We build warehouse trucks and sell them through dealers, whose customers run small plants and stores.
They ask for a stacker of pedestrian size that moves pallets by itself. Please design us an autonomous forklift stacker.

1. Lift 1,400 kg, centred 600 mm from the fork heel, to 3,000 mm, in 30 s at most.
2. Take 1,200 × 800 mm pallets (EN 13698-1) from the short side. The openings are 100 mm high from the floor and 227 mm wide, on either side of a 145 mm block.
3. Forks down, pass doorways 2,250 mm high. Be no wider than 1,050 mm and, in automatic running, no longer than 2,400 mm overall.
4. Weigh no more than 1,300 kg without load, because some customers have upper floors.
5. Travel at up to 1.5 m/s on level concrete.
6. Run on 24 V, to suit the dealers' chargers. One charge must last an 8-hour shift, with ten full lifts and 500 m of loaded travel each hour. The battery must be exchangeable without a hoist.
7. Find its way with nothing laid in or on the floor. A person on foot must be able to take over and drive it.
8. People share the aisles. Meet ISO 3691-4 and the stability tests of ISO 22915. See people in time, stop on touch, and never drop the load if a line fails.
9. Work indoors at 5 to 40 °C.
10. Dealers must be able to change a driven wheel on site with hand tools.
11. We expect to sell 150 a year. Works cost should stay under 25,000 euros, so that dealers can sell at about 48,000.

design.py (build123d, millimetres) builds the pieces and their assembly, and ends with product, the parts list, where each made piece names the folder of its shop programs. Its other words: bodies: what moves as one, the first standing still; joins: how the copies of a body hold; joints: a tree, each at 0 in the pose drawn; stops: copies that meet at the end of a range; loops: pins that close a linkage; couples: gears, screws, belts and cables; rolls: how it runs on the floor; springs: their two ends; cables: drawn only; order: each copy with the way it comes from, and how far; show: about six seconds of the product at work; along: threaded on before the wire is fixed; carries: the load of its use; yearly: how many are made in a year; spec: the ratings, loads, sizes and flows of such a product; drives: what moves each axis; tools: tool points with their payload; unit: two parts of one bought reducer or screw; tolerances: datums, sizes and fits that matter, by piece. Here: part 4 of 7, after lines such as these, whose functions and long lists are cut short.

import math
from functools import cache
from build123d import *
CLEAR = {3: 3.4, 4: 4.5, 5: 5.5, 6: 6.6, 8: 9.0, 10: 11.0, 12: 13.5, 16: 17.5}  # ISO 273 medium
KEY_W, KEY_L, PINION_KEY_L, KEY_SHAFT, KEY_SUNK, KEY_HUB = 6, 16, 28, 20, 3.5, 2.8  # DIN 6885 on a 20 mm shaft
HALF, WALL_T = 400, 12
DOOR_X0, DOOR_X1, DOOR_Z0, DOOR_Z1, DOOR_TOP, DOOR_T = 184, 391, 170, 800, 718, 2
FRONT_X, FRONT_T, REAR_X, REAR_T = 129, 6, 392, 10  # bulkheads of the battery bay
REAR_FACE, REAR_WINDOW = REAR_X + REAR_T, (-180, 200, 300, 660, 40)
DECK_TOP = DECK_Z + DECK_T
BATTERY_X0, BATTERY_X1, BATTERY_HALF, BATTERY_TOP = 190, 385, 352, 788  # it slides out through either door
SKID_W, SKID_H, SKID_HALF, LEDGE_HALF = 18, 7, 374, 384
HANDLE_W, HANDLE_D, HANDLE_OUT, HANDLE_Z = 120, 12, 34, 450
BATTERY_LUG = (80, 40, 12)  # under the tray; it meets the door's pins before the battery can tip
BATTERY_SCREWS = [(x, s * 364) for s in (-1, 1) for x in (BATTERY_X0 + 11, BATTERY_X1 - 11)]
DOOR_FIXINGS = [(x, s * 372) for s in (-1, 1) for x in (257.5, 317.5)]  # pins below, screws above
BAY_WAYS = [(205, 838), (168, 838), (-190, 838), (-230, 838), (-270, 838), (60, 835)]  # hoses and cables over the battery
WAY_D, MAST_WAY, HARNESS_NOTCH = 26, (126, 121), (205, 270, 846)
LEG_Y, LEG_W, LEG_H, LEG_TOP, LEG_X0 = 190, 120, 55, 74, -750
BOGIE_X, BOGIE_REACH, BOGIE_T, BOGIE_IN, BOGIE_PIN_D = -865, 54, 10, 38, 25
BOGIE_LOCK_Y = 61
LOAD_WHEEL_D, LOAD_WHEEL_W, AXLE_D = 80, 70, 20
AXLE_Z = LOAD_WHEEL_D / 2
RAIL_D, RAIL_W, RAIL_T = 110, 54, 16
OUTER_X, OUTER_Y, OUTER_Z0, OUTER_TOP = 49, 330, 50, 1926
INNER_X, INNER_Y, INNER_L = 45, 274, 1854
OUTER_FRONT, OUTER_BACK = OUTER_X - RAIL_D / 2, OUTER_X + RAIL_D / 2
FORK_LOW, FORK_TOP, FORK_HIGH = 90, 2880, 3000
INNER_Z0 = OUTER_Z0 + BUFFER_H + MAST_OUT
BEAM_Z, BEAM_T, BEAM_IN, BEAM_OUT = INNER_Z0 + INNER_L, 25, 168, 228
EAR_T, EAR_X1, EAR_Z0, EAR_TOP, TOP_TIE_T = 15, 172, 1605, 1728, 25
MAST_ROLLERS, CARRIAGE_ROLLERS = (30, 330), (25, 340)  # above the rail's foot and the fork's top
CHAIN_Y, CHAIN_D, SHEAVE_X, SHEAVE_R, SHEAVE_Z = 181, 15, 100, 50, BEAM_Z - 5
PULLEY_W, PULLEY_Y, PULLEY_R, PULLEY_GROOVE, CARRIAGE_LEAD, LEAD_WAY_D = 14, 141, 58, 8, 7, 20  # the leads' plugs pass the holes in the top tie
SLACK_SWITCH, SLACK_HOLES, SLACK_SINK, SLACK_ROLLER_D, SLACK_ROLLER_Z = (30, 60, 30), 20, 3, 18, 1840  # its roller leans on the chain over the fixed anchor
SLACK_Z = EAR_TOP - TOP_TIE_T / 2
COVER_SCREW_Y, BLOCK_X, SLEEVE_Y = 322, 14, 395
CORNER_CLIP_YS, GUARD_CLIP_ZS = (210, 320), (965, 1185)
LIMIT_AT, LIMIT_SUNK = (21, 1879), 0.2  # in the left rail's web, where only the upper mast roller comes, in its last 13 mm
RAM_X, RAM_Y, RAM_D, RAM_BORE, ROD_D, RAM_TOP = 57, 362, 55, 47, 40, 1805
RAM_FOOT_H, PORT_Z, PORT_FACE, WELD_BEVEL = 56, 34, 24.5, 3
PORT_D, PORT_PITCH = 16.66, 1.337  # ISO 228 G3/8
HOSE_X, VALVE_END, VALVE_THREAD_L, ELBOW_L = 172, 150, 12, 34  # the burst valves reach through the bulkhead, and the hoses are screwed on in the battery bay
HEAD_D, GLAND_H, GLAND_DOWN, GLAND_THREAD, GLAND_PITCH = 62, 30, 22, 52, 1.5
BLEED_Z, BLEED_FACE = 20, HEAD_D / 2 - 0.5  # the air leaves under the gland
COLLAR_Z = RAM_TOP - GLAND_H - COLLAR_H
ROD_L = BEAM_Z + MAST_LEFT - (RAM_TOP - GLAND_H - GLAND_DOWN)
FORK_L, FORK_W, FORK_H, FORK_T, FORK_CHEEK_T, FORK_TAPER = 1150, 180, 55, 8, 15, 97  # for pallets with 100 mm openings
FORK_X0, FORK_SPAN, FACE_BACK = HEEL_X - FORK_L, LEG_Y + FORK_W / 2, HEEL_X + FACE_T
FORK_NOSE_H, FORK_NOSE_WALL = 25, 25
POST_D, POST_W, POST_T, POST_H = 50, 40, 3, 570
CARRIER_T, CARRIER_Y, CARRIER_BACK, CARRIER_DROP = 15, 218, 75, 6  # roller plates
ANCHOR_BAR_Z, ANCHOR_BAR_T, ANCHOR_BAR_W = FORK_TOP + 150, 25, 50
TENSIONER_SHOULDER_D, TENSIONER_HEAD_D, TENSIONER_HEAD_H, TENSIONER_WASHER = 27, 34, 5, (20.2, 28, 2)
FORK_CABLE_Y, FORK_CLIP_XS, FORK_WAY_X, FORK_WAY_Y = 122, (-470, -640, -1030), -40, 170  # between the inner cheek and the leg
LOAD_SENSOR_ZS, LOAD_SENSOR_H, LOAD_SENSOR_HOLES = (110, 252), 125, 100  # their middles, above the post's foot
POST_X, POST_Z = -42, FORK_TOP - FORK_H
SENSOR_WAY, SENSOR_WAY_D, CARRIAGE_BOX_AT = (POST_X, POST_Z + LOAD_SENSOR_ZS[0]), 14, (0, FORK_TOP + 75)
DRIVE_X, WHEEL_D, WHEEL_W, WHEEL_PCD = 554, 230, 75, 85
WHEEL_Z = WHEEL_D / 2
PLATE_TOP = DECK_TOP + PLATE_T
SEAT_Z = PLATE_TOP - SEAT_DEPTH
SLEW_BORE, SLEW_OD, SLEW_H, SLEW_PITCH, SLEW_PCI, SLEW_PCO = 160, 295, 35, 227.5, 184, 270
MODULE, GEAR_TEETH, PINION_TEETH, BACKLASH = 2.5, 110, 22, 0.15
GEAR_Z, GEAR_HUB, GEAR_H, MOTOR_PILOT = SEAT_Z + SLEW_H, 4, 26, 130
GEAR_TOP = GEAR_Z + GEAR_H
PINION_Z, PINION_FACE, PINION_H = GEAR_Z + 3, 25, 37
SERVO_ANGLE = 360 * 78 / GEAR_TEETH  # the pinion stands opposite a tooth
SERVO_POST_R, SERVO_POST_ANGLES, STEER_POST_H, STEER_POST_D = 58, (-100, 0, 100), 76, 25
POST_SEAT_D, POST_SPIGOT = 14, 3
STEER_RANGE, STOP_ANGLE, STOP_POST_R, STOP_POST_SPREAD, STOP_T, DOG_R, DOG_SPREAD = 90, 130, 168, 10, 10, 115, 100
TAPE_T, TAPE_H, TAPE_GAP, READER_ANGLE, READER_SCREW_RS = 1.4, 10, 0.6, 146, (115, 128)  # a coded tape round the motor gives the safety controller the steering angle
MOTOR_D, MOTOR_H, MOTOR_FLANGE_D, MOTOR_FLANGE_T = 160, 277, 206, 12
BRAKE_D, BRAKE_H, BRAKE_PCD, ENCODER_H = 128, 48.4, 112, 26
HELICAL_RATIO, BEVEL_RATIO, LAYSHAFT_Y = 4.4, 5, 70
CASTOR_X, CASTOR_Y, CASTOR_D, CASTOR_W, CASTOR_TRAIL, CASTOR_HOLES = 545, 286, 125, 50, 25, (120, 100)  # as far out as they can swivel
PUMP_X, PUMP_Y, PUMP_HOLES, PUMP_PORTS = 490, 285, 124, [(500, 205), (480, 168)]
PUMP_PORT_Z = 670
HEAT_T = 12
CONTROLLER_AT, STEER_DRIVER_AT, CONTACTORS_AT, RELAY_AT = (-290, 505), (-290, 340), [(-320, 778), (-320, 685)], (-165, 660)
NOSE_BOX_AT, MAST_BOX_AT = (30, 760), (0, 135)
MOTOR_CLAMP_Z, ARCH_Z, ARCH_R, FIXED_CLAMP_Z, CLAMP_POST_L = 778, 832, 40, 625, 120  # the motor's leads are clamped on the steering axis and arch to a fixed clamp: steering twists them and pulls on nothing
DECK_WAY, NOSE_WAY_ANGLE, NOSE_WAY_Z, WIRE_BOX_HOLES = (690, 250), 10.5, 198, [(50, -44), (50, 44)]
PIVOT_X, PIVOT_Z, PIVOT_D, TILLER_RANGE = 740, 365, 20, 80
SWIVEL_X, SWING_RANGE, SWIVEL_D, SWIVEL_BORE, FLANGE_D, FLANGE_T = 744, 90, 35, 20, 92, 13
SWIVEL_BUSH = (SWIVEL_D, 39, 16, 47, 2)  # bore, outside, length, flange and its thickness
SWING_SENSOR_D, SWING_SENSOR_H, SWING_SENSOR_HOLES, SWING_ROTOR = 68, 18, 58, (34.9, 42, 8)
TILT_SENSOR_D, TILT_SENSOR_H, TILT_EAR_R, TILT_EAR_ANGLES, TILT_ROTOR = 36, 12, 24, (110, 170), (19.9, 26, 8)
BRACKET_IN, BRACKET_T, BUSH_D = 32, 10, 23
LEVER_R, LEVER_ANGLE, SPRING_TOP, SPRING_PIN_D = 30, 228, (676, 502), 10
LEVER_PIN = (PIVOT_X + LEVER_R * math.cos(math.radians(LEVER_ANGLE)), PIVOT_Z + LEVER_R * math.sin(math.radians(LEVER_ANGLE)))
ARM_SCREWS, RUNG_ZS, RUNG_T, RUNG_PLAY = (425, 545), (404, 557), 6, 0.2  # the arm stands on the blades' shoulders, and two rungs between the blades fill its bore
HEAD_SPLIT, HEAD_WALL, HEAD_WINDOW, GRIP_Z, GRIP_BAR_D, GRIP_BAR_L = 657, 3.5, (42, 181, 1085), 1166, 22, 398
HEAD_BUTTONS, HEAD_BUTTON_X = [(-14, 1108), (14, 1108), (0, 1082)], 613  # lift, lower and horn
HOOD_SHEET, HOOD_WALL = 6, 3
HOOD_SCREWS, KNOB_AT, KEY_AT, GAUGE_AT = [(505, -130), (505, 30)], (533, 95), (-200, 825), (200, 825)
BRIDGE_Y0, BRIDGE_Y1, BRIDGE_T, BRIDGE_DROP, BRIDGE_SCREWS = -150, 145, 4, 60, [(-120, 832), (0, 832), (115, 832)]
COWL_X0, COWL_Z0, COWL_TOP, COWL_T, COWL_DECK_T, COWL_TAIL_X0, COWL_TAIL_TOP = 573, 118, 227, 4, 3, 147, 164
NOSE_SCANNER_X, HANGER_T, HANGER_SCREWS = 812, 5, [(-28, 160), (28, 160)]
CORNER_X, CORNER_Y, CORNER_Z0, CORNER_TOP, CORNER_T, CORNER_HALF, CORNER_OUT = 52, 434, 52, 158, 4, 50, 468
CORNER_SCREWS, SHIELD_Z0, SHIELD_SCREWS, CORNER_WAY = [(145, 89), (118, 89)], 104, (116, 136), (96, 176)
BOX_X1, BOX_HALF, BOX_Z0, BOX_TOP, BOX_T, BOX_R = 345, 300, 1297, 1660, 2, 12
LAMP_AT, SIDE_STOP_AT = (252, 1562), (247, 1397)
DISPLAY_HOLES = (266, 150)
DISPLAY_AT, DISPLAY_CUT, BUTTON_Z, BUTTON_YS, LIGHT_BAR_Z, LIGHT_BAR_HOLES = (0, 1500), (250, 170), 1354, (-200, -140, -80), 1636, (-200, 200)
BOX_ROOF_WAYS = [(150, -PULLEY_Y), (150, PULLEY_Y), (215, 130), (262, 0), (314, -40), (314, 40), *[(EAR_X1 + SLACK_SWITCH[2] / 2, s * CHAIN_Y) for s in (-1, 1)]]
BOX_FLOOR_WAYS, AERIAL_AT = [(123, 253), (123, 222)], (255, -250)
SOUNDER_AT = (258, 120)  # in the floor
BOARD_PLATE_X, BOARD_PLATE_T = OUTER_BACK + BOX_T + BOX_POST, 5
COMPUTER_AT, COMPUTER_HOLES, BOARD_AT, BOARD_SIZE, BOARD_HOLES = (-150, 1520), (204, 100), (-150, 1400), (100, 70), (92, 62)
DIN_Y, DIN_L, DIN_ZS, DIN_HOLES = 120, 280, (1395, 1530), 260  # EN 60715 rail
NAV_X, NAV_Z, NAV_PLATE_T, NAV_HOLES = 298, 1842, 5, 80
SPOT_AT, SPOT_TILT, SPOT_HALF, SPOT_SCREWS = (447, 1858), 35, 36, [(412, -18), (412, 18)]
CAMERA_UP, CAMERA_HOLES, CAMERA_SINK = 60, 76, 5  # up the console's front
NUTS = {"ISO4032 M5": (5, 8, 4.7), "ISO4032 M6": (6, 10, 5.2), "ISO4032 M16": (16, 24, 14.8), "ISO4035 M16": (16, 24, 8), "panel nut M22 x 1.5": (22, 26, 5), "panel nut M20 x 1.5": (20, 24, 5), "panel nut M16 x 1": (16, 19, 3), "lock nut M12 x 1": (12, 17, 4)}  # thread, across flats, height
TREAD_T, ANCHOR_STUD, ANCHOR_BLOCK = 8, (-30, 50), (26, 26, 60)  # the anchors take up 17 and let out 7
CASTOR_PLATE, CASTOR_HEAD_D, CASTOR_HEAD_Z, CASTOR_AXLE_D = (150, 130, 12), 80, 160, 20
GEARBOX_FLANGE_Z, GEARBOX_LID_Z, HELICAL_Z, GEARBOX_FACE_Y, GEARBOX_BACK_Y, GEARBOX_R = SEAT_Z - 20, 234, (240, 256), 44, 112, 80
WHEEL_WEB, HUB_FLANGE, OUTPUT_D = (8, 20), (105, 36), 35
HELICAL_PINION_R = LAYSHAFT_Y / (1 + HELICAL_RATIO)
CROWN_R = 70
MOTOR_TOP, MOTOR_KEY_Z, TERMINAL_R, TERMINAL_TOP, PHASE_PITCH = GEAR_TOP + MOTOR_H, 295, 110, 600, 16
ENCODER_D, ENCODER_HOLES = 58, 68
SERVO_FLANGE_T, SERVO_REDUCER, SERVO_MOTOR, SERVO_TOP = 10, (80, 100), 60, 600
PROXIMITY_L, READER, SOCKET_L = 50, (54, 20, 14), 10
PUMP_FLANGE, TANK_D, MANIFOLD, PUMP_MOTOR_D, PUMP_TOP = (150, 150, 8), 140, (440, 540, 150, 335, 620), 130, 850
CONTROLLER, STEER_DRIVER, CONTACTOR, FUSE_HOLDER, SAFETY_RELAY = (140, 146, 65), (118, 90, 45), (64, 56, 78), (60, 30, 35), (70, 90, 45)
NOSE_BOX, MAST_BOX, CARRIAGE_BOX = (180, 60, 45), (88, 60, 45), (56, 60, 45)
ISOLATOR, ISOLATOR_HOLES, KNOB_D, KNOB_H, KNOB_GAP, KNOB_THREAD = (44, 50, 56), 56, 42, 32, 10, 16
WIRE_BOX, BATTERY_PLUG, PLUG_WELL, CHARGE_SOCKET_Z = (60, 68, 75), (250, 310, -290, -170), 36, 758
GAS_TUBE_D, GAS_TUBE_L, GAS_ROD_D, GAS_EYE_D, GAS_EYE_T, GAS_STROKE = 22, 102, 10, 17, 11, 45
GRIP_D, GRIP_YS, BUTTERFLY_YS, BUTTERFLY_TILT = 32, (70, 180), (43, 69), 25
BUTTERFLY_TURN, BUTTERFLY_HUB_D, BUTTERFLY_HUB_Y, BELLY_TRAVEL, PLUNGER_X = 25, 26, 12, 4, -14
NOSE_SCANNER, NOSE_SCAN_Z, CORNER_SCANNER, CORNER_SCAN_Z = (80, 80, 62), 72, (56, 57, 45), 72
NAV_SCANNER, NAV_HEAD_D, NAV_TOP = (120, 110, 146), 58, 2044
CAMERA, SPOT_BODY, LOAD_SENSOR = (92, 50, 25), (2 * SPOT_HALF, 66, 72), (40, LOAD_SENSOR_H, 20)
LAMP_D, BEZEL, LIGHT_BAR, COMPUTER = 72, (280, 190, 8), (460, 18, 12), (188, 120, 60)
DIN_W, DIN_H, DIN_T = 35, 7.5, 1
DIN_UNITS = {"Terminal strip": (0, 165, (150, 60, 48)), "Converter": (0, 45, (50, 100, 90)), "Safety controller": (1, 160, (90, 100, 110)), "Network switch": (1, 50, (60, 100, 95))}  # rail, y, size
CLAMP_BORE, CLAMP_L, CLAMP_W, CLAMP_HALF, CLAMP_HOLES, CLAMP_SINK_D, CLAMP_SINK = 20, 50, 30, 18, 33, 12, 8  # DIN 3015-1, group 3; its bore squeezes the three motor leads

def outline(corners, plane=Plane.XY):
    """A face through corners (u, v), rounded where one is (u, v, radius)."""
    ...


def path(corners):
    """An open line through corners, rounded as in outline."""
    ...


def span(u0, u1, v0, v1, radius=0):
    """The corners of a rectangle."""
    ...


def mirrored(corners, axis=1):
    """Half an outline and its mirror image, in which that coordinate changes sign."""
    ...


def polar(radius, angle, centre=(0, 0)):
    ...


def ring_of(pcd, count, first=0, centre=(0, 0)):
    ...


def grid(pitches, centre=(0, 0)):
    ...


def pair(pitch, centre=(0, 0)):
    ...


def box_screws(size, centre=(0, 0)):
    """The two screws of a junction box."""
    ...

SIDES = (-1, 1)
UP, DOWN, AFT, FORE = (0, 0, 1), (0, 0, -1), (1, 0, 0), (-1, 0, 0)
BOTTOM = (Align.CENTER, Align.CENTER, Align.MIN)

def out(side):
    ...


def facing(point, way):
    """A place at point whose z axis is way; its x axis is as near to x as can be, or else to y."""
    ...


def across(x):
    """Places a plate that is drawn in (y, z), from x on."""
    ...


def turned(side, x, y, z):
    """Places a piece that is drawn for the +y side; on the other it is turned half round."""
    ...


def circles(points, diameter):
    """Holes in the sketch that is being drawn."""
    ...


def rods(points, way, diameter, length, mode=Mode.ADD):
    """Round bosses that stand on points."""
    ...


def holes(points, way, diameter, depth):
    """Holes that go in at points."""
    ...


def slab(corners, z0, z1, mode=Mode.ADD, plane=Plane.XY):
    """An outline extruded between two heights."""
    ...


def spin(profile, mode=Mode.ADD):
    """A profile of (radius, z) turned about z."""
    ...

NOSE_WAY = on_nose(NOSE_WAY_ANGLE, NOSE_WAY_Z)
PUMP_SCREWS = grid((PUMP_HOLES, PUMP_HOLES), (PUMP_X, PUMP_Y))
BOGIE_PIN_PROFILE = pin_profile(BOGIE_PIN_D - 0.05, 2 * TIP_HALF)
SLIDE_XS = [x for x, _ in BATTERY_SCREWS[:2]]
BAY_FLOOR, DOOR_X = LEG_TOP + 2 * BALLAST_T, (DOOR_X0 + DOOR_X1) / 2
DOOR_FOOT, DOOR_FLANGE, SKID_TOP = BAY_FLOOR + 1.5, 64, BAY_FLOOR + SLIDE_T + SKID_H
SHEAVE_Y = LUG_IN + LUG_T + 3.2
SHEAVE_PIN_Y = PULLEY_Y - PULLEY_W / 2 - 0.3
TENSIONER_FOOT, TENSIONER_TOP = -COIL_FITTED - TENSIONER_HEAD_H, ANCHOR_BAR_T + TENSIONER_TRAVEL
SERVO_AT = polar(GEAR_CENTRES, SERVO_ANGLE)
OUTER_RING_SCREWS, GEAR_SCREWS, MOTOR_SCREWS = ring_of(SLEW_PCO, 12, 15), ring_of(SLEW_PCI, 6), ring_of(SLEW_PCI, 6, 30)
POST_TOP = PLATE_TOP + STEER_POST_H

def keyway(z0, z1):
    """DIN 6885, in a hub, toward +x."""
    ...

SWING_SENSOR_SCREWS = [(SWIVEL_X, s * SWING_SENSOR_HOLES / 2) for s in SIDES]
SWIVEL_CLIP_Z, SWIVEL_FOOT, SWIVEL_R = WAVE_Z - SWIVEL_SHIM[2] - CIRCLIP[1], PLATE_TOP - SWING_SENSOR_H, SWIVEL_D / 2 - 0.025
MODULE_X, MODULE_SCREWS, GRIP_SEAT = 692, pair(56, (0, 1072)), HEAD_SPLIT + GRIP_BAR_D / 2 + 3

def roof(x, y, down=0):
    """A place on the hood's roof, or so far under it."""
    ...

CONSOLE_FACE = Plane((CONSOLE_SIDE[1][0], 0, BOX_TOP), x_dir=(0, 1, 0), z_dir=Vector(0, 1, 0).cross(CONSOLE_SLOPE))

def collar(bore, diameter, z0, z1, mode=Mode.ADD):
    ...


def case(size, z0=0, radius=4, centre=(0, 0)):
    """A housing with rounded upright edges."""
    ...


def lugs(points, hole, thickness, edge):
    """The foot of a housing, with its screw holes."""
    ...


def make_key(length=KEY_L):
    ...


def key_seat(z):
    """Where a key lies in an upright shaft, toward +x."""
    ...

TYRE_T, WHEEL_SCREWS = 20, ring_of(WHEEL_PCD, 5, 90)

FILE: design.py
@cache
def make_castor_fork():
    inner, axle = CASTOR_W / 2 + 1, CASTOR_D / 2
    with BuildPart() as fork:
        spin([(0, 138), (44, 138), (44, CASTOR_HEAD_Z - 0.1), (20, CASTOR_HEAD_Z - 0.1), (20, CASTOR_HEAD_Z + 55), (0, CASTOR_HEAD_Z + 55)])
        for y0, y1 in ((inner, inner + 8), (-inner - 8, -inner)):
            slab([(-26, 145), (CASTOR_TRAIL - 18, axle - 20, 14), (CASTOR_TRAIL + 24, axle - 20, 16), (26, 145)], y0, y1, plane=Plane.XZ)
        rods([(CASTOR_TRAIL, -inner - 14, axle)], out(1), CASTOR_AXLE_D, 2 * inner + 28)
    return fork.part


@cache
def make_castor_wheel():
    with BuildPart() as wheel:
        collar(CASTOR_AXLE_D + 0.1, CASTOR_D - 3 * TREAD_T, -CASTOR_W / 2, CASTOR_W / 2)
    return wheel.part


WHEEL_AXIS = facing((0, 0, WHEEL_Z), out(1))
BEVEL_R, BEVEL_Z = CROWN_R / BEVEL_RATIO, WHEEL_Z + CROWN_R
OUTPUT_BEARINGS, LAYSHAFT_BEARINGS = (GEARBOX_FACE_Y + 4, GEARBOX_BACK_Y - 20), (BEVEL_Z + 14, BEVEL_Z + 36)
TAPER_BEARING, LAYSHAFT_BEARING = (OUTPUT_D + 0.04, 62, 14), (20.04, 42, 15)


def make_gearbox():
    """It hangs beside the wheel, under the slewing bearing."""
    wheel_r = LAYSHAFT_Y - HELICAL_PINION_R
    with BuildPart() as box:
        rods([(0, 0, GEARBOX_FLANGE_Z)], UP, MOTOR_FLANGE_D, SEAT_Z - GEARBOX_FLANGE_Z)
        rods([(0, 0, SEAT_Z)], UP, SLEW_BORE - 0.06, 5)
        rods([(0, 0, GEARBOX_LID_Z), (0, LAYSHAFT_Y, GEARBOX_LID_Z)], UP, 2 * wheel_r + 12, GEARBOX_FLANGE_Z - GEARBOX_LID_Z + 1)
        rods([(0, GEARBOX_FACE_Y, WHEEL_Z)], out(1), 2 * GEARBOX_R, GEARBOX_BACK_Y - GEARBOX_FACE_Y)
        slab(span(-46, 46, GEARBOX_FACE_Y, GEARBOX_BACK_Y - 4, 12), WHEEL_Z + 40, GEARBOX_LID_Z)
        rods([(0, GEARBOX_FACE_Y, WHEEL_Z)], out(-1), 76, 6)
        holes([(0, LAYSHAFT_Y, HELICAL_Z[0] - 2)], UP, 2 * wheel_r + 3, HELICAL_Z[1] - HELICAL_Z[0] + 3)
        holes([(0, 0, HELICAL_Z[0] - 2)], UP, 34.2, 60)
        holes([(0, LAYSHAFT_Y, BEVEL_Z - 20)], UP, LAYSHAFT_BEARING[1], HELICAL_Z[0] - BEVEL_Z + 20)
        holes([(0, LAYSHAFT_Y - 4, WHEEL_Z)], out(1), 2 * CROWN_R + 10, OUTPUT_BEARINGS[1] - LAYSHAFT_Y + 4)
        holes([(0, 0, WHEEL_Z)], out(1), TAPER_BEARING[1], GEARBOX_BACK_Y - 4)
        holes([(x, y, SEAT_Z) for x, y in (*GEAR_SCREWS, *MOTOR_SCREWS)], DOWN, 10, 20)
    return box.part


def make_gearbox_input():
    with BuildPart() as pinion:
        rods([(0, 0, HELICAL_Z[0])], UP, 2 * HELICAL_PINION_R - 0.6, 30)
        rods([(0, 0, GEARBOX_FLANGE_Z + 2)], UP, 34, MOTOR_KEY_Z + 12 - GEARBOX_FLANGE_Z)
        holes([(0, 0, MOTOR_KEY_Z - 14)], UP, KEY_SHAFT, 40)
        keyway(MOTOR_KEY_Z - 14, MOTOR_KEY_Z + 20)
        holes([(0, 0, MOTOR_KEY_Z)], FORE, 6, 20)
    return pinion.part


def make_gearbox_layshaft():
    with BuildPart() as shaft:
        spin([(0, BEVEL_Z - 12), (BEVEL_R - 2.7, BEVEL_Z - 12), (BEVEL_R - 0.3, BEVEL_Z), (BEVEL_R - 0.3, BEVEL_Z + 6), (10, BEVEL_Z + 6), (10, HELICAL_Z[0]),
              (LAYSHAFT_Y - HELICAL_PINION_R - 0.3, HELICAL_Z[0]), (LAYSHAFT_Y - HELICAL_PINION_R - 0.3, HELICAL_Z[1]), (0, HELICAL_Z[1])])
    return shaft.part


def make_gearbox_output():
    """Along z, like the wheel."""
    crown, back = LAYSHAFT_Y + BEVEL_R, OUTPUT_BEARINGS[1]
    with BuildPart() as shaft:
        spin([(0, WHEEL_WEB[0]), (22.45, WHEEL_WEB[0]), (22.45, WHEEL_WEB[1]), (HUB_FLANGE[0] / 2, WHEEL_WEB[1]), (HUB_FLANGE[0] / 2, HUB_FLANGE[1]), (OUTPUT_D / 2, HUB_FLANGE[1]),
              (OUTPUT_D / 2, crown - 2), (CROWN_R - 12, crown - 2), (CROWN_R, crown + 0.4), (CROWN_R, back - 1), (OUTPUT_D / 2, back - 1), (OUTPUT_D / 2, back + 14), (0, back + 14)])
        holes([(x, y, WHEEL_WEB[1]) for x, y in WHEEL_SCREWS], UP, 12, HUB_FLANGE[1] - WHEEL_WEB[1])
    return shaft.part


BRAKE_SCREWS, BRAKE_TOP, BRAKE_KEY_Z = ring_of(BRAKE_PCD, 3, 60), MOTOR_TOP + BRAKE_H, MOTOR_TOP + 10


def make_motor_stator():
    with BuildPart() as stator:
        spin([(0, GEAR_TOP - 5), (MOTOR_PILOT / 2 - 0.03, GEAR_TOP - 5), (MOTOR_PILOT / 2 - 0.03, GEAR_TOP), (MOTOR_FLANGE_D / 2, GEAR_TOP), (MOTOR_FLANGE_D / 2, GEAR_TOP + MOTOR_FLANGE_T),
              (MOTOR_D / 2, GEAR_TOP + MOTOR_FLANGE_T), (MOTOR_D / 2, MOTOR_TOP, 4), (0, MOTOR_TOP)])
        for z in range(400, 530, 16):  # cooling ribs
            collar(MOTOR_D - 12, MOTOR_D, z, z + 8, Mode.SUBTRACT)
        slab(span(-TERMINAL_R, -70, -28, 28, 4), TERMINAL_TOP - 55, TERMINAL_TOP)
        holes([(0, 0, GEAR_TOP - 5)], UP, KEY_SHAFT + 0.1, MOTOR_H + 5)
        holes([(0, 0, 385)], UP, 89, 190)
        holes([(x, y, GEAR_TOP) for x, y in MOTOR_SCREWS], UP, CLEAR[10], MOTOR_FLANGE_T)
        holes([(x, y, GEAR_TOP) for x, y in GEAR_SCREWS], UP, 18, MOTOR_FLANGE_T)
        holes([(x, y, MOTOR_TOP) for x, y in BRAKE_SCREWS], DOWN, 6, 16)
    return stator.part


def make_motor_rotor():
    with BuildPart() as rotor:
        rods([(0, 0, MOTOR_KEY_Z - 13)], UP, KEY_SHAFT, BRAKE_TOP + ENCODER_H - MOTOR_KEY_Z + 9)
        rods([(0, 0, 385.2)], UP, 88, 189.6)
        with Locations(key_seat(MOTOR_KEY_Z), key_seat(BRAKE_KEY_Z)):
            add(make_key(), mode=Mode.SUBTRACT)
    return rotor.part


def make_brake_body():
    with BuildPart() as body:
        collar(35, BRAKE_D, 9.1, BRAKE_H)
        rods(BRAKE_SCREWS, UP, 10, 10)
        holes(BRAKE_SCREWS, UP, 6.4, BRAKE_H)
        holes([(x, y, BRAKE_H) for x, y in pair(ENCODER_HOLES)], DOWN, 4, 10)
    return body.part


def make_brake_disc():
    with BuildPart() as disc:
        collar(KEY_SHAFT, 100, 0, 9)
        collar(KEY_SHAFT, 34, 0, 20)
        keyway(0, 20)
    return disc.part


def make_encoder():
    with BuildPart() as encoder:
        lugs(pair(ENCODER_HOLES), CLEAR[4], 2, 6)
        rods([(0, 0, 0)], UP, ENCODER_D, ENCODER_H)
        holes([(0, 0, 0)], UP, KEY_SHAFT + 0.2, ENCODER_H - 3)
    return encoder.part


SERVO_EARS, SERVO_KEY_Z = [polar(SERVO_POST_R, SERVO_ANGLE + a) for a in SERVO_POST_ANGLES], PINION_Z + 19


def make_servo():
    with BuildPart() as servo:
        with BuildSketch(Plane.XY.offset(POST_TOP)):
            Circle(SERVO_REDUCER[0] / 2 + 4)
            for ear in SERVO_EARS:
                SlotCenterPoint((0.7 * ear[0], 0.7 * ear[1]), ear, 22)
            circles(SERVO_EARS, CLEAR[8])
        extrude(amount=SERVO_FLANGE_T)
        rods([(0, 0, POST_TOP)], UP, *SERVO_REDUCER)
        case((SERVO_MOTOR, SERVO_MOTOR, SERVO_TOP - POST_TOP), POST_TOP, 8)
        holes([(0, 0, POST_TOP)], UP, 30.1, 40)
        holes([(x, y, POST_TOP) for x, y in SERVO_EARS], UP, POST_SEAT_D, POST_SPIGOT + 0.5)
    return servo.part


def make_servo_shaft():
    with BuildPart() as shaft:
        rods([(0, 0, PINION_Z + 1)], UP, KEY_SHAFT, PINION_H)
        rods([(0, 0, PINION_Z + PINION_H)], UP, 30, 40)
        with Locations(key_seat(SERVO_KEY_Z)):
            add(make_key(PINION_KEY_L), mode=Mode.SUBTRACT)
    return shaft.part


def make_pump_unit():
    x0, x1, y0, y1, z0 = MANIFOLD
    with BuildPart() as pump:
        case(PUMP_FLANGE, DECK_TOP, 10, (PUMP_X, PUMP_Y))
        holes([(x, y, DECK_TOP) for x, y in PUMP_SCREWS], UP, CLEAR[8], PUMP_FLANGE[2])
        rods([(PUMP_X, PUMP_Y, DECK_TOP)], UP, TANK_D, z0 - DECK_TOP)
        slab(span(x0, x1, y0, y1, 3), z0, PUMP_PORT_Z)
        rods([(PUMP_X, PUMP_Y, PUMP_PORT_Z)], UP, PUMP_MOTOR_D, PUMP_TOP - PUMP_PORT_Z)
        fillet(pump.edges().group_by(Axis.Z)[-1], 10)
        slab(span(REAR_FACE + 4, x0, PUMP_Y - 45, PUMP_Y + 5, 3), PUMP_PORT_Z + 18, PUMP_PORT_Z + 62)  # terminal box
        rods([(x1, y0 + 30, z0 + 25)], AFT, 38, 55)  # coil of the lowering valve
        holes([(x, y, PUMP_PORT_Z) for x, y in PUMP_PORTS], DOWN, PORT_D, 14)
    return pump.part


LEDGE_TOP = DOOR_TOP - DOOR_T


def make_battery():
    x0, x1, y0, y1 = BATTERY_PLUG
    with BuildPart() as battery:
        slab(span(BATTERY_X0, BATTERY_X1, -BATTERY_HALF, BATTERY_HALF, 6), SKID_TOP, BATTERY_TOP)
        for x in SLIDE_XS:
            slab(span(x - SKID_W / 2, x + SKID_W / 2, -SKID_HALF, SKID_HALF), SKID_TOP - SKID_H, SKID_TOP)
        case(BATTERY_LUG, SKID_TOP - BATTERY_LUG[2], 3, (DOOR_X, 0))
        for s in SIDES:  # a bow handle at each end
            bow_line = Pos(DOOR_X, 0, HANDLE_Z) * path(mirrored([(-HANDLE_W / 2, s * BATTERY_HALF), (-HANDLE_W / 2, s * (BATTERY_HALF + HANDLE_OUT), HANDLE_D)], 0))
            sweep(Face(Wire.make_circle(HANDLE_D / 2, Plane(bow_line @ 0, z_dir=bow_line % 0))), bow_line)
        slab(span(DOOR_X - DOOR_FLANGE, DOOR_X + DOOR_FLANGE, -LEDGE_HALF, LEDGE_HALF, 8), LEDGE_TOP - 12, LEDGE_TOP)
        slab(span(x0 - 20, x1 + 20, y0 - 20, y1 + 20, 8), BATTERY_TOP - PLUG_WELL, BATTERY_TOP, Mode.SUBTRACT)
        slab(span(x0, x1, y0, y1, 5), BATTERY_TOP - PLUG_WELL, BATTERY_TOP)  # the main plug
        with Locations(facing((DOOR_X, BATTERY_HALF, CHARGE_SOCKET_Z), out(1))):  # the charging socket, over the left door
            Box(56, 28, 24, align=BOTTOM)
        holes([(x, BATTERY_HALF + 24, z) for x, z in pair(26, (DOOR_X, CHARGE_SOCKET_Z))], out(-1), 16, 20)
        holes([(x, y, SKID_TOP) for x, y in BATTERY_SCREWS], DOWN, CLEAR[8], SKID_H)
        holes([(x, y, LEDGE_TOP) for x, y in DOOR_FIXINGS], DOWN, 6, 12)
    return battery.part


GAS_LENGTH = math.dist(SPRING_TOP, LEVER_PIN)


def make_gas_tube():
    """Along x, with its pin along z."""
    with BuildPart() as tube:
        collar(SPRING_PIN_D + 0.1, GAS_EYE_D, -GAS_EYE_T / 2, GAS_EYE_T / 2)
        rods([(6, 0, 0)], AFT, 8, 10)
        rods([(14, 0, 0)], AFT, GAS_TUBE_D, GAS_TUBE_L - 14)
        holes([(GAS_TUBE_L, 0, 0)], FORE, GAS_ROD_D + 0.1, GAS_TUBE_L - 20)
    return tube.part


def make_gas_rod():
    with BuildPart() as rod:
        collar(SPRING_PIN_D + 0.1, GAS_EYE_D, -GAS_EYE_T / 2, GAS_EYE_T / 2)
        rods([(-6, 0, 0)], FORE, GAS_ROD_D, GAS_STROKE + 45)
    return rod.part


# ================================================================ bought parts: switchgear, sensors and lamps; each is mounted on z = 0
FACE, LEFT, RIGHT, TOP, FOOT = (0, 0, 1), (1, 0, 0), (-1, 0, 0), (0, 1, 0), (0, -1, 0)
DIN_FOOT = DIN_H - 4


def under_gland(k, y, foot=0):
    """A socket on top of a unit in the box, straight under a gland of the roof."""
    x, across_box = BOX_ROOF_WAYS[k]
    return TOP, across_box - y, x - BOARD_PLATE_X - BOARD_PLATE_T - foot


# The sockets and studs of each housing: the side, the two sizes that place it on that side, and its diameter. Each socket has room for its plug and the bend behind it
PORTS = {
    "Motor controller": (CONTROLLER, {"plus": (TOP, -45, 54, 16), "minus": (TOP, 42, 54, 16), "battery": (TOP, 32, 36, 12), "signals": (LEFT, 40, 8, 14), "pump plus": (LEFT, -10, 10, 14), "pump minus": (LEFT, 6, 10, 14),
                                      "outputs": (FACE, 55, 50, 14), "steering": (FACE, -50, -50, 14), **{f"phase {k}": (FACE, -20 * k, 0, 14) for k in (-1, 0, 1)}}),
    "Steering driver": (STEER_DRIVER, {"plus": (LEFT, 20, 26, 12), "minus": (LEFT, 0, 10, 12), "torque off": (LEFT, -20, 22, 12), "controller": (FACE, -50, 15, 14), "servo": (FACE, 30, 15, 14)}),
    "Safety relay": (SAFETY_RELAY, {"enable": (LEFT, -25, 10, 14), "valve": (LEFT, 25, 24, 12), "torque off": (FOOT, 25, 22, 12), "brake": (FACE, 20, 25, 12), "controller": (FACE, -20, -25, 14),
                                    **{("coil", k): (FACE, -20, 25 - 25 * k, 12) for k in range(2)}}),
    "Nose junction box": (NOSE_BOX, {"plus": (RIGHT, -20, 34, 12), "minus": (RIGHT, 0, 34, 12), "relay": (FOOT, -45, 22, 14), "controller": (FOOT, 0, 20, 14), "steering angle": (FOOT, 40, 34, 14),
                                     **{k: (FACE, 38 * (k % 5 - 2), 28 * (k // 5) - 14, 14) for k in range(10)}}),
    "Mast junction box": (MAST_BOX, {"left scanner": (LEFT, -14, 29, 14), "trunk": (LEFT, 14, 29, 14), "right scanner": (RIGHT, -14, 29, 14), "strip": (RIGHT, 14, 29, 14), "height": (FACE, 25, -15, 14)}),
    "Carriage IO box": (CARRIAGE_BOX, {**{("photocell", s): ((s, 0, 0), -20, 18, 9) for s in SIDES}, **{("load", s): ((s, 0, 0), 14, 18, 9) for s in SIDES}, **{("mast", s): (FACE, s * 14, 10, 14) for s in SIDES}}),
    "Navigation computer": (COMPUTER, {"carriage": (*under_gland(0, COMPUTER_AT[0]), 14), "network": (FACE, 75, 30, 14), "plus": (FACE, 75, -30, 12), "display": (FACE, 45, 0, 14),
                                       "bus": (FACE, 45, -40, 14), "board": (FACE, -35, -40, 14)}),
    "Terminal strip": (DIN_UNITS["Terminal strip"][2], {label: (FACE, 26 * k - 60, 12, d) for k, (label, d) in enumerate((("bus", 14), ("outputs", 14), ("inputs", 16), ("nose", 16), ("mast", 16)))}),
    "Converter": (DIN_UNITS["Converter"][2], {}),
    "Safety controller": (DIN_UNITS["Safety controller"][2], {**{label: (*under_gland(k, DIN_UNITS["Safety controller"][1], DIN_FOOT), 14) for label, k in (("carriage", 1), ("limit", 2), ("left chain", 7))},
                                                              "right chain": (FACE, 0, 28, 14), "sounder": (FACE, -24, 0, 9), "outputs": (FACE, 0, 0, 14), "inputs": (FACE, 24, 0, 16),
                                                              **{k: (FACE, 24 * k - 24, -28, 12) for k in range(3)}}),
    "Network switch": (DIN_UNITS["Network switch"][2], {"scanner": (FACE, -15, 25, 14), "camera": (FACE, 15, 25, 14), "computer": (FACE, -15, -5, 14), "aerial": (FACE, 15, -30, 9)}),
}


def port(name, label):
    """Where a socket stands on its housing, looking out."""
    size, ports = PORTS[name]
    way, u, v, _ = ports[label]
    point = Vector((u, v, size[2]) if way == FACE else (way[0] * size[0] / 2, u, v) if way[0] else (u, way[1] * size[1] / 2, v))
    return facing(point + (0, 0, DIN_FOOT if name in DIN_UNITS else 0), way)


def sockets(name):
    for label, (*_, diameter) in PORTS.get(name, (None, {}))[1].items():
        with Locations(port(name, label)):
            Cylinder(diameter / 2, SOCKET_L, align=BOTTOM)


def make_cased_unit(size, screws, hole, foot, name=None):
    with BuildPart() as unit:
        lugs(screws, hole, foot, hole + 1.4)
        case(size)
        fillet(unit.edges().group_by(Axis.Z)[-1], 2)
        sockets(name)
    return unit.part


def make_junction_box(name):
    return make_cased_unit(PORTS[name][0], box_screws(PORTS[name][0]), CLEAR[5], 4, name)


ISOLATOR_STEM = BRIDGE_T + BRIDGE_DROP + HOOD_WALL + KNOB_GAP + KNOB_THREAD


def make_isolator():
    with BuildPart() as isolator:
        case(ISOLATOR, -ISOLATOR[2])
        case((ISOLATOR_HOLES + 12, 20, 10), -10)
        rods([(0, 0, 0)], UP, 12, ISOLATOR_STEM)
        holes(pair(ISOLATOR_HOLES), DOWN, 5, 10)
    return isolator.part


def make_isolator_knob():
    with BuildPart() as knob:
        spin([(6, 0), (KNOB_D / 2 - 3, 0), (KNOB_D / 2, KNOB_H, 3), (0, KNOB_H), (0, KNOB_THREAD), (6, KNOB_THREAD)])
    return knob.part


PANEL_THREAD = 14


@cache
def make_panel_device(profile, depth):
    """A button or lamp for a 22 mm hole: what shows is turned from a profile."""
    with BuildPart() as device:
        spin([(0, -depth), (10, -depth), (10, -PANEL_THREAD), (11, -PANEL_THREAD), (11, 0), *profile, (0, profile[-1][1])])
    return device.part


STOP_BUTTON = ((14.75, 0), (14.75, 11), (9, 11), (9, 20), (20, 20), (20, 39, 9.5)), 47
PUSH_BUTTON = ((14.75, 0), (14.75, 11, 2), (11.25, 11), (11.25, 12)), 52
KEY_SWITCH = ((14.75, 0), (14.75, 12, 2), (10, 12), (10, 26, 3)), 47
CHARGE_GAUGE = ((14.75, 0), (14.75, 6, 2)), 35
SIDE_LAMP = ((LAMP_D / 2, 0), (LAMP_D / 2, 14, 10)), 22
SOUNDER = ((14.75, 0), (14.75, 7, 2)), 40
AERIAL = ((14.75, 0), (14.75, 5, 2), (4, 5), (3, 34, 2)), 16


@cache
def make_proximity_switch():
    """M12 x 1; it looks down from z = 0."""
    with BuildPart() as switch:
        spin([(0, 0), (6, 0), (6, PROXIMITY_L - 10), (5, PROXIMITY_L - 10), (5, PROXIMITY_L), (0, PROXIMITY_L)])
    return switch.part


@cache
def make_slack_switch():
    """About its two screws, upright along y."""
    width, high, deep = SLACK_SWITCH
    shoulder = high - 12
    pivot, roller = (deep / 2, shoulder + 9), (SHEAVE_X + SHEAVE_R + (CHAIN_D + SLACK_ROLLER_D) / 2 - EAR_X1, SLACK_ROLLER_Z - SLACK_Z)
    with BuildPart() as switch:
        case(SLACK_SWITCH, 0, 2, (0, shoulder - high / 2))
        case((width - 6, 20, deep - 6), 3, 3, (0, pivot[1]))
        with BuildSketch(Plane.ZY):
            SlotCenterPoint([(a + b) / 2 for a, b in zip(pivot, roller)], roller, 8)
        extrude(amount=3, both=True)
        rods([(-8, roller[1], roller[0])], AFT, SLACK_ROLLER_D, 16)
        holes(pair(SLACK_HOLES), UP, CLEAR[4], deep)
        holes([(u, v, deep) for u, v in pair(SLACK_HOLES)], DOWN, 7.5, SLACK_SINK)
    return switch.part


def make_head_button():
    with BuildPart() as button:
        spin([(0, -26), (7, -26), (7, -10), (8, -10), (8, 0), (9, 0), (9, 3, 1), (6.5, 3), (6.5, 3.5), (0, 3.5)])
    return button.part


def make_angle_reader():
    """Along x from the steering axis; it looks at the tape."""
    face = MOTOR_D / 2 + TAPE_T + TAPE_GAP
    with BuildPart() as reader:
        case(READER, 0, 2, (face + READER[0] / 2, 0))
        holes([(r, 0) for r in READER_SCREW_RS], UP, CLEAR[4], READER[2])
    return reader.part


def make_swing_sensor():
    """It hangs under z = 0, round the swivel's shaft and its circlip."""
    screws = [(0, y, -SWING_SENSOR_H) for _, y in SWING_SENSOR_SCREWS]
    with BuildPart() as sensor:
        collar(SWING_ROTOR[1] + 1, SWING_SENSOR_D, -SWING_SENSOR_H, 0)
        holes([(0, 0, 0)], DOWN, SWIVEL_BUSH[3] + 1, PLATE_TOP - SWIVEL_CLIP_Z + 0.5)
        holes(screws, UP, CLEAR[4], SWING_SENSOR_H)
        holes(screws, UP, 7.5, 6)
    return sensor.part


def make_tilt_sensor():
    """On the left bracket's face, over the pivot pin's end."""
    ears = [polar(TILT_EAR_R, -angle) for angle in TILT_EAR_ANGLES]
    with BuildPart() as sensor:
        with BuildSketch():
            for ear in ears:
                SlotCenterPoint((0.75 * ear[0], 0.75 * ear[1]), ear, 10)
            circles(ears, CLEAR[4])
        extrude(amount=3)
        rods([(0, 0, 0)], UP, TILT_SENSOR_D, TILT_SENSOR_H)
        holes([(0, 0, 0)], UP, TILT_ROTOR[1] + 1, TILT_SENSOR_H - 2)
    return sensor.part


def make_wire_encoder():
    with BuildPart() as encoder:
        lugs([(0, y) for _, y in WIRE_BOX_HOLES], CLEAR[6], 4, 9)
        case(WIRE_BOX, 0, 8)
        rods([(0, 0, WIRE_BOX[2])], UP, 12, 12)
    return encoder.part


@cache
def make_load_sensor():
    with BuildPart() as sensor:
        case(LOAD_SENSOR, 0, 3)
        for z in (6, 14):  # its two windows look forward, at the load
            slab(span(-LOAD_SENSOR[0] / 2, 1 - LOAD_SENSOR[0] / 2, -55, 55), z - 2.5, z + 2.5, Mode.SUBTRACT)
        holes([(0, s * LOAD_SENSOR_HOLES / 2) for s in SIDES], UP, CLEAR[3], LOAD_SENSOR[2])
    return sensor.part


def scan_head(diameter, z0, z1, centre=(0, 0)):
    """The drum that a laser scanner looks out of, from z0 to its cap at z1."""
    cap = math.copysign(6, z1 - z0)
    with Locations(centre):
        add(revolve(outline([(0, z0), (diameter / 2, z0), (diameter / 2 - 3, z1 - cap), (diameter / 2, z1 - cap), (diameter / 2, z1, 2), (0, z1)], Plane.XZ), Axis.Z, mode=Mode.PRIVATE))


def make_nose_scanner():
    """It hangs head down before its hanger, with the floor at z = 0."""
    with BuildPart() as scanner:
        case(NOSE_SCANNER, COWL_Z0, 8, (NOSE_SCANNER[0] / 2, 0))
        scan_head(70, COWL_Z0, NOSE_SCAN_Z, (NOSE_SCANNER[0] / 2, 0))
        holes([(0, y, z) for y, z in HANGER_SCREWS], AFT, 5, 10)
        rods([(NOSE_SCANNER[0] / 2, NOSE_SCANNER[1] / 2, HANGER_SCREWS[0][1])], out(1), 14, SOCKET_L)
    return scanner.part


CORNER_SCANNER_TOP = CORNER_TOP - CORNER_T


@cache
def make_corner_scanner():
    width, depth, high = CORNER_SCANNER
    front = CORNER_OUT - CORNER_Y - 2
    with BuildPart() as scanner:
        case(CORNER_SCANNER, CORNER_SCANNER_TOP - high, 15, (0, front - depth / 2))
        scan_head(46, CORNER_SCANNER_TOP - high, CORNER_SCAN_Z)
        holes([(x, y, CORNER_SCANNER_TOP) for x, y in pair(32)], DOWN, 4, 9)
        holes([(0, front, z) for z in SHIELD_SCREWS], out(-1), 4, 9)
    return scanner.part


def make_navigation_scanner():
    with BuildPart() as scanner:
        case(NAV_SCANNER, 0, 14)
        fillet(scanner.edges().group_by(Axis.Z)[-1], 7)
        holes(grid((NAV_HOLES, NAV_HOLES)), UP, 5, 10)
        rods([(BOX_ROOF_WAYS[3][0] - NAV_X, 0)], DOWN, 14, SOCKET_L)
    return scanner.part


def make_navigation_window():
    with BuildPart() as head:
        scan_head(NAV_HEAD_D, NAV_SCANNER[2], NAV_TOP - NAV_Z)
    return head.part


def make_camera():
    with BuildPart() as camera:
        case(CAMERA, 0, 8)
        fillet(camera.edges().group_by(Axis.Z)[-1], 3)
        holes([(x, 0, CAMERA[2]) for x in (-18, 0, 18)], DOWN, 11, 1.5)
        holes(pair(CAMERA_HOLES), UP, CLEAR[4], CAMERA[2])
        holes([(x, y, CAMERA[2]) for x, y in pair(CAMERA_HOLES)], DOWN, 8, CAMERA_SINK)
    return camera.part


def make_spot_lamp():
    """About its pivots, along x; it shines toward +z."""
    with BuildPart() as lamp:
        case(SPOT_BODY, -SPOT_BODY[2] / 2, 22)
        with Locations((0, 0, -SPOT_BODY[2] / 2)), GridLocations(1, 16, 1, 3):
            Box(SPOT_BODY[0], 9, 36, mode=Mode.SUBTRACT)  # cooling fins
        for s in SIDES:
            holes([(s * SPOT_HALF, 0, 0)], (-s, 0, 0), 6, 12)
    return lamp.part


def make_spot_lens():
    with BuildPart() as lens:
        spin([(0, SPOT_BODY[2] / 2), (26, SPOT_BODY[2] / 2), (26, SPOT_BODY[2] / 2 + 7, 6), (0, SPOT_BODY[2] / 2 + 7)])
    return lens.part


def make_display():
    with BuildPart() as display:
        case(BEZEL, 0, 6)
        case((DISPLAY_CUT[0] - 2, DISPLAY_CUT[1] - 2, 36), -36)
        slab(span(-112, 112, -68, 68), BEZEL[2] - 1, BEZEL[2], Mode.SUBTRACT)
        holes(grid(DISPLAY_HOLES), UP, 4, BEZEL[2] - 1)
    return display.part


def make_light_bar():
    with BuildPart() as bar:
        case(LIGHT_BAR, 0, 6)
        fillet(bar.edges().group_by(Axis.Z)[-1], 4)
        holes([(y, 0) for y in LIGHT_BAR_HOLES], UP, 4, 8)
    return bar.part


@cache
def make_din_rail():
    with BuildPart() as din:
        section = mirrored([(-12.5, DIN_T), (-12.5, DIN_H), (-DIN_W / 2, DIN_H), (-DIN_W / 2, DIN_H - DIN_T), (-13.5, DIN_H - DIN_T), (-13.5, 0)], 0)
        slab(section, -DIN_L / 2, DIN_L / 2, plane=Plane.YZ)
        holes(pair(DIN_HOLES), UP, CLEAR[4], DIN_T)
    return din.part


def make_din_unit(name):
    """Its foot snaps over both lips of the rail."""
    size = DIN_UNITS[name][2]
    with BuildPart() as unit:
        case(size, DIN_FOOT, 2)
        slab(mirrored([(-DIN_W / 2 - 1, 0), (0.6 - DIN_W / 2, DIN_H - DIN_T), (-DIN_W / 2, DIN_H - DIN_T), (-DIN_W / 2, DIN_H)], 0), -size[0], size[0], Mode.SUBTRACT, Plane.YZ)
        sockets(name)
    return unit.part


def make_tiller_module():
    with BuildPart() as module:
        slab(span(-34, 34, MODULE_SCREWS[0][1] - 8, 1140, 4), MODULE_X - 3, MODULE_X, plane=Plane.YZ)
        slab(span(-22, 22, MODULE_SCREWS[0][1] - 8, 1140, 3), MODULE_X - 28, MODULE_X - 3, plane=Plane.YZ)
        slab(span(HEAD_SPLIT - 19, MODULE_X - 12, -32, 32, 3), 1132, GRIP_Z - 9)
        holes([(HEAD_SPLIT, -32, GRIP_Z)], out(1), BUTTERFLY_HUB_D + 0.2, 64)  # seat of the butterflies' hubs
        holes([(HEAD_SPLIT + PLUNGER_X, 0, GRIP_Z)], DOWN, 4.2, 26)
        holes([(MODULE_X, y, z) for y, z in MODULE_SCREWS], FORE, 4.6, 3)
    return module.part

def make_belly_button():
    with BuildPart() as button:
        case((44, 60, 10), BELLY_TRAVEL, 10)
        fillet(button.edges().group_by(Axis.Z)[-1], 6)
        slab(span(-12, 12, -20, 20), -HEAD_WALL - 1.1, BELLY_TRAVEL)
        case((34, 48, 3), -HEAD_WALL - 4.1, 2)
        rods([(PLUNGER_X, 0, -HEAD_WALL - 4.1)], DOWN, 4, 36)
    return button.part


@cache
def make_butterfly():
    with BuildPart() as butterfly:
        slab([(-44, 0, 6), (0, -24, 24), (44, 0, 6), (0, 24, 24)], 0, BUTTERFLY_YS[1] - BUTTERFLY_YS[0])
        rods([(0, 0, 0)], DOWN, BUTTERFLY_HUB_D, BUTTERFLY_YS[0] - BUTTERFLY_HUB_Y - 0.5)
        holes([(0, 0, -40)], UP, GRIP_BAR_D + 0.4, 80)
    return butterfly.part


# ================================================================ places
FLIP = Rot(180, 0, 0)
DRIVE = Pos(DRIVE_X, 0, 0)
SERVO = DRIVE * Pos(*SERVO_AT)
PINION_TURN = Rot(0, 0, SERVO_ANGLE + 180 / PINION_TEETH)
PIVOT = Pos(PIVOT_X, 0, PIVOT_Z)
SWIVEL = Pos(SWIVEL_X, 0)
HEAT_FACE, PLATE_FACE, BOX_FACE = across(REAR_FACE + HEAT_T), across(BOARD_PLATE_X + BOARD_PLATE_T), across(BOX_X1)
BOGIES = [Pos(BOGIE_X, s * LEG_Y, AXLE_Z) for s in SIDES]
LOAD_WHEELS = [bogie * facing((s * BOGIE_REACH, 0, 0), out(1)) for bogie in BOGIES for s in SIDES]
WHEEL_ENDS = [wheel * turn * Pos(0, 0, LOAD_WHEEL_W / 2) for wheel in LOAD_WHEELS for turn in (Location(), FLIP)]
CASTORS = [Pos(CASTOR_X, s * CASTOR_Y) for s in SIDES]
CASTOR_WHEELS = [castor * facing((CASTOR_TRAIL, 0, CASTOR_D / 2), out(1)) for castor in CASTORS]
STUBS = [*[facing((OUTER_X, s * INNER_Y, INNER_Z0 + z), out(s)) for s in SIDES for z in MAST_ROLLERS],
         *[facing((INNER_X, s * CARRIER_Y, FORK_TOP + z), out(s)) for s in SIDES for z in CARRIAGE_ROLLERS]]
SHEAVES = [facing((SHEAVE_X, s * SHEAVE_Y, SHEAVE_Z), out(s)) for s in SIDES]
SHEAVE_PINS = [facing((SHEAVE_X, s * SHEAVE_PIN_Y, SHEAVE_Z), out(s)) for s in SIDES]
RAMS = [Pos(RAM_X, s * RAM_Y) for s in SIDES]
BLEEDS = [ram * facing((BLEED_FACE, 0, COLLAR_Z + BLEED_Z), AFT) for ram in RAMS]
GLAND_Z, ROD_Z, TOP_TIE_Z = RAM_TOP - GLAND_H, BEAM_Z - ROD_L, EAR_TOP - TOP_TIE_T
ANCHORS = [(x, s * CHAIN_Y, z) for x, z in ((SHEAVE_X + SHEAVE_R, TOP_TIE_Z), (SHEAVE_X - SHEAVE_R, ANCHOR_BAR_Z)) for s in SIDES]
FORKS = [Pos(0, s * LEG_Y, FORK_TOP) for s in SIDES]
TENSIONERS = [Pos(SHEAVE_X - SHEAVE_R, s * PULLEY_Y, ANCHOR_BAR_Z) for s in SIDES]
LEAD_CLAMPS = [tube * Pos(0, 0, TENSIONER_TOP + TENSIONER_WASHER[2]) for tube in TENSIONERS]
SLACK_SWITCHES = [facing((EAR_X1, s * CHAIN_Y, SLACK_Z), AFT) for s in SIDES]
MOTOR_CLAMP = DRIVE * Plane((0, 0, MOTOR_CLAMP_Z), x_dir=out(-1), z_dir=FORE).location
FIXED_CLAMP = HEAT_FACE * Pos(CONTROLLER_AT[0], FIXED_CLAMP_Z, CLAMP_POST_L + CLAMP_HALF - CLAMP_SINK)
PHOTOCELL_Z = FORK_TOP - FORK_T - FORK_NOSE_H / 2
PHOTOCELLS = [facing((FORK_X0 + 1, s * LEG_Y, PHOTOCELL_Z), AFT) for s in SIDES]
LIMIT_SWITCH = facing((LIMIT_AT[0], OUTER_Y - RAIL_T + LIMIT_SUNK, LIMIT_AT[1]), out(1))
ANGLE_READER, TILT_SENSOR = DRIVE * Pos(0, 0, POST_TOP + STOP_T) * Rot(0, 0, READER_ANGLE), PIVOT * facing((0, BRACKET_IN + BRACKET_T, 0), out(1))
HOSE_ELBOWS = [Plane((VALVE_END, s * RAM_Y, OUTER_Z0 + PORT_Z), x_dir=(0, 0, s), z_dir=AFT).location for s in SIDES]
HEAD_BUTTON_SEATS = [facing((HEAD_BUTTON_X, y, z), FORE) for y, z in HEAD_BUTTONS]
LOAD_SENSORS = [facing((POST_X, s * (FORK_SPAN + POST_W), POST_Z + z), out(s)) for s in SIDES for z in LOAD_SENSOR_ZS]
JUNCTIONS = {"Nose junction box": facing((REAR_FACE, *NOSE_BOX_AT), AFT), "Mast junction box": facing((FRONT_X, *MAST_BOX_AT), FORE), "Carriage IO box": facing((FACE_BACK, *CARRIAGE_BOX_AT), AFT)}
CORNERS = [turned(s, CORNER_X, CORNER_Y, 0) for s in SIDES]
SPRING_WAY = Vector(LEVER_PIN[0] - SPRING_TOP[0], 0, LEVER_PIN[1] - SPRING_TOP[1]).normalized()
GAS_TUBE = Plane((SPRING_TOP[0], 0, SPRING_TOP[1]), x_dir=SPRING_WAY, z_dir=out(1)).location
GAS_ROD = GAS_TUBE * Pos(GAS_LENGTH, 0)
SLEEVE_Y0, SLEEVE_LENGTHS = GAS_EYE_T / 2 + 0.2, (26, 14)
BUTTERFLIES = [Pos(HEAD_SPLIT, 0, GRIP_Z) * Rot(0, -BUTTERFLY_TILT, 0) * facing((0, s * BUTTERFLY_YS[0], 0), out(s)) for s in SIDES]
ISOLATOR_AT = roof(*KNOB_AT, HOOD_WALL + BRIDGE_DROP + BRIDGE_T)
CAMERA_AT = CONSOLE_FACE.location * Pos(0, CAMERA_UP)
SPOT = Plane((SPOT_AT[0], 0, SPOT_AT[1]), x_dir=out(1), z_dir=Vector(DOWN).rotate(Axis.Y, -SPOT_TILT)).location
SIDE_LAMPS, SIDE_STOPS = [[facing((x, s * BOX_HALF, z), out(s)) for s in SIDES] for x, z in (LAMP_AT, SIDE_STOP_AT)]
FRONT_STOP, *BUTTONS = [BOX_FACE * Pos(y, BUTTON_Z) for y in (0, *BUTTON_YS)]
AERIAL_SEAT, SOUNDER_SEAT = [facing((*at, BOX_Z0), DOWN) for at in (AERIAL_AT, SOUNDER_AT)]
CABLE_GLANDS = [*[Pos(x, y, BOX_TOP) for x, y in BOX_ROOF_WAYS], *[Pos(x, y, BOX_Z0) * FLIP for x, y in BOX_FLOOR_WAYS]]
HARNESS_CLIPS = [*[facing((FRONT_X, s * y, CORNER_WAY[1]), FORE) for s in SIDES for y in CORNER_CLIP_YS],
                 *[facing((FRONT_X, y, z), FORE) * Rot(0, 0, 90) for _, y in BOX_FLOOR_WAYS for z in GUARD_CLIP_ZS]]
LARGE_GROMMETS = [*[across(REAR_FACE) * Pos(*way) for way in BAY_WAYS[:-1]], facing((FRONT_X + FRONT_T, *MAST_WAY), AFT), Pos(*DECK_WAY, DECK_TOP), *[Pos(PIVOT_X, 0, z + RUNG_T) for z in RUNG_ZS]]
GROMMETS = [*[facing((CORNER_WAY[0], s * HALF, CORNER_WAY[1]), out(s)) for s in SIDES], NOSE_WAY, *[Pos(FORK_WAY_X, s * FORK_WAY_Y, FORK_TOP) for s in SIDES],
            *[Pos(SHEAVE_X + SHEAVE_R, s * PULLEY_Y, EAR_TOP) for s in SIDES], facing((REAR_FACE + BRIDGE_T, *BAY_WAYS[-1]), AFT)]
HOUSINGS = JUNCTIONS | {name: PLATE_FACE * Pos(y, DIN_ZS[row]) for name, (row, y, _) in DIN_UNITS.items()} | {
    "Motor controller": HEAT_FACE * Pos(*CONTROLLER_AT), "Steering driver": HEAT_FACE * Pos(*STEER_DRIVER_AT), "Safety relay": HEAT_FACE * Pos(*RELAY_AT),
    "Navigation computer": PLATE_FACE * Pos(*COMPUTER_AT)}


def on(place, points, z=0, turn=Location()):
    """Seats at points of a place."""
    return [place * Pos(u, v, z) * turn for u, v in points]


def level(points, z, turn=Location()):
    return on(Location(), points, z, turn)


def flanks(points, y):
    """Seats on both sides of the truck, at points (x, z)."""
    return [facing((x, s * y, z), out(s)) for s in SIDES for x, z in points]


def rail_fronts(heights):
    return [facing((OUTER_FRONT - 2, s * COVER_SCREW_Y, z), FORE) for s in SIDES for z in heights]


def cable_sleeves(y):
    return [facing((SENSOR_WAY[0], s * y, SENSOR_WAY[1]), out(-s)) for s in SIDES]


def behind(places, wall):
    return [place * Pos(0, 0, -wall) * FLIP for place in places]


UNIT_FOOT, NUT_H, PLATE_UNDER = 6, NUTS["ISO4032 M6"][2], NAV_Z - NAV_PLATE_T
FASTENERS = {
    "Bogie lock screw": ("ISO4026 M8x16", [bogie * Pos(0, BOGIE_LOCK_Y, BOGIE_PIN_PROFILE[2][0] + 16) for bogie in BOGIES]),
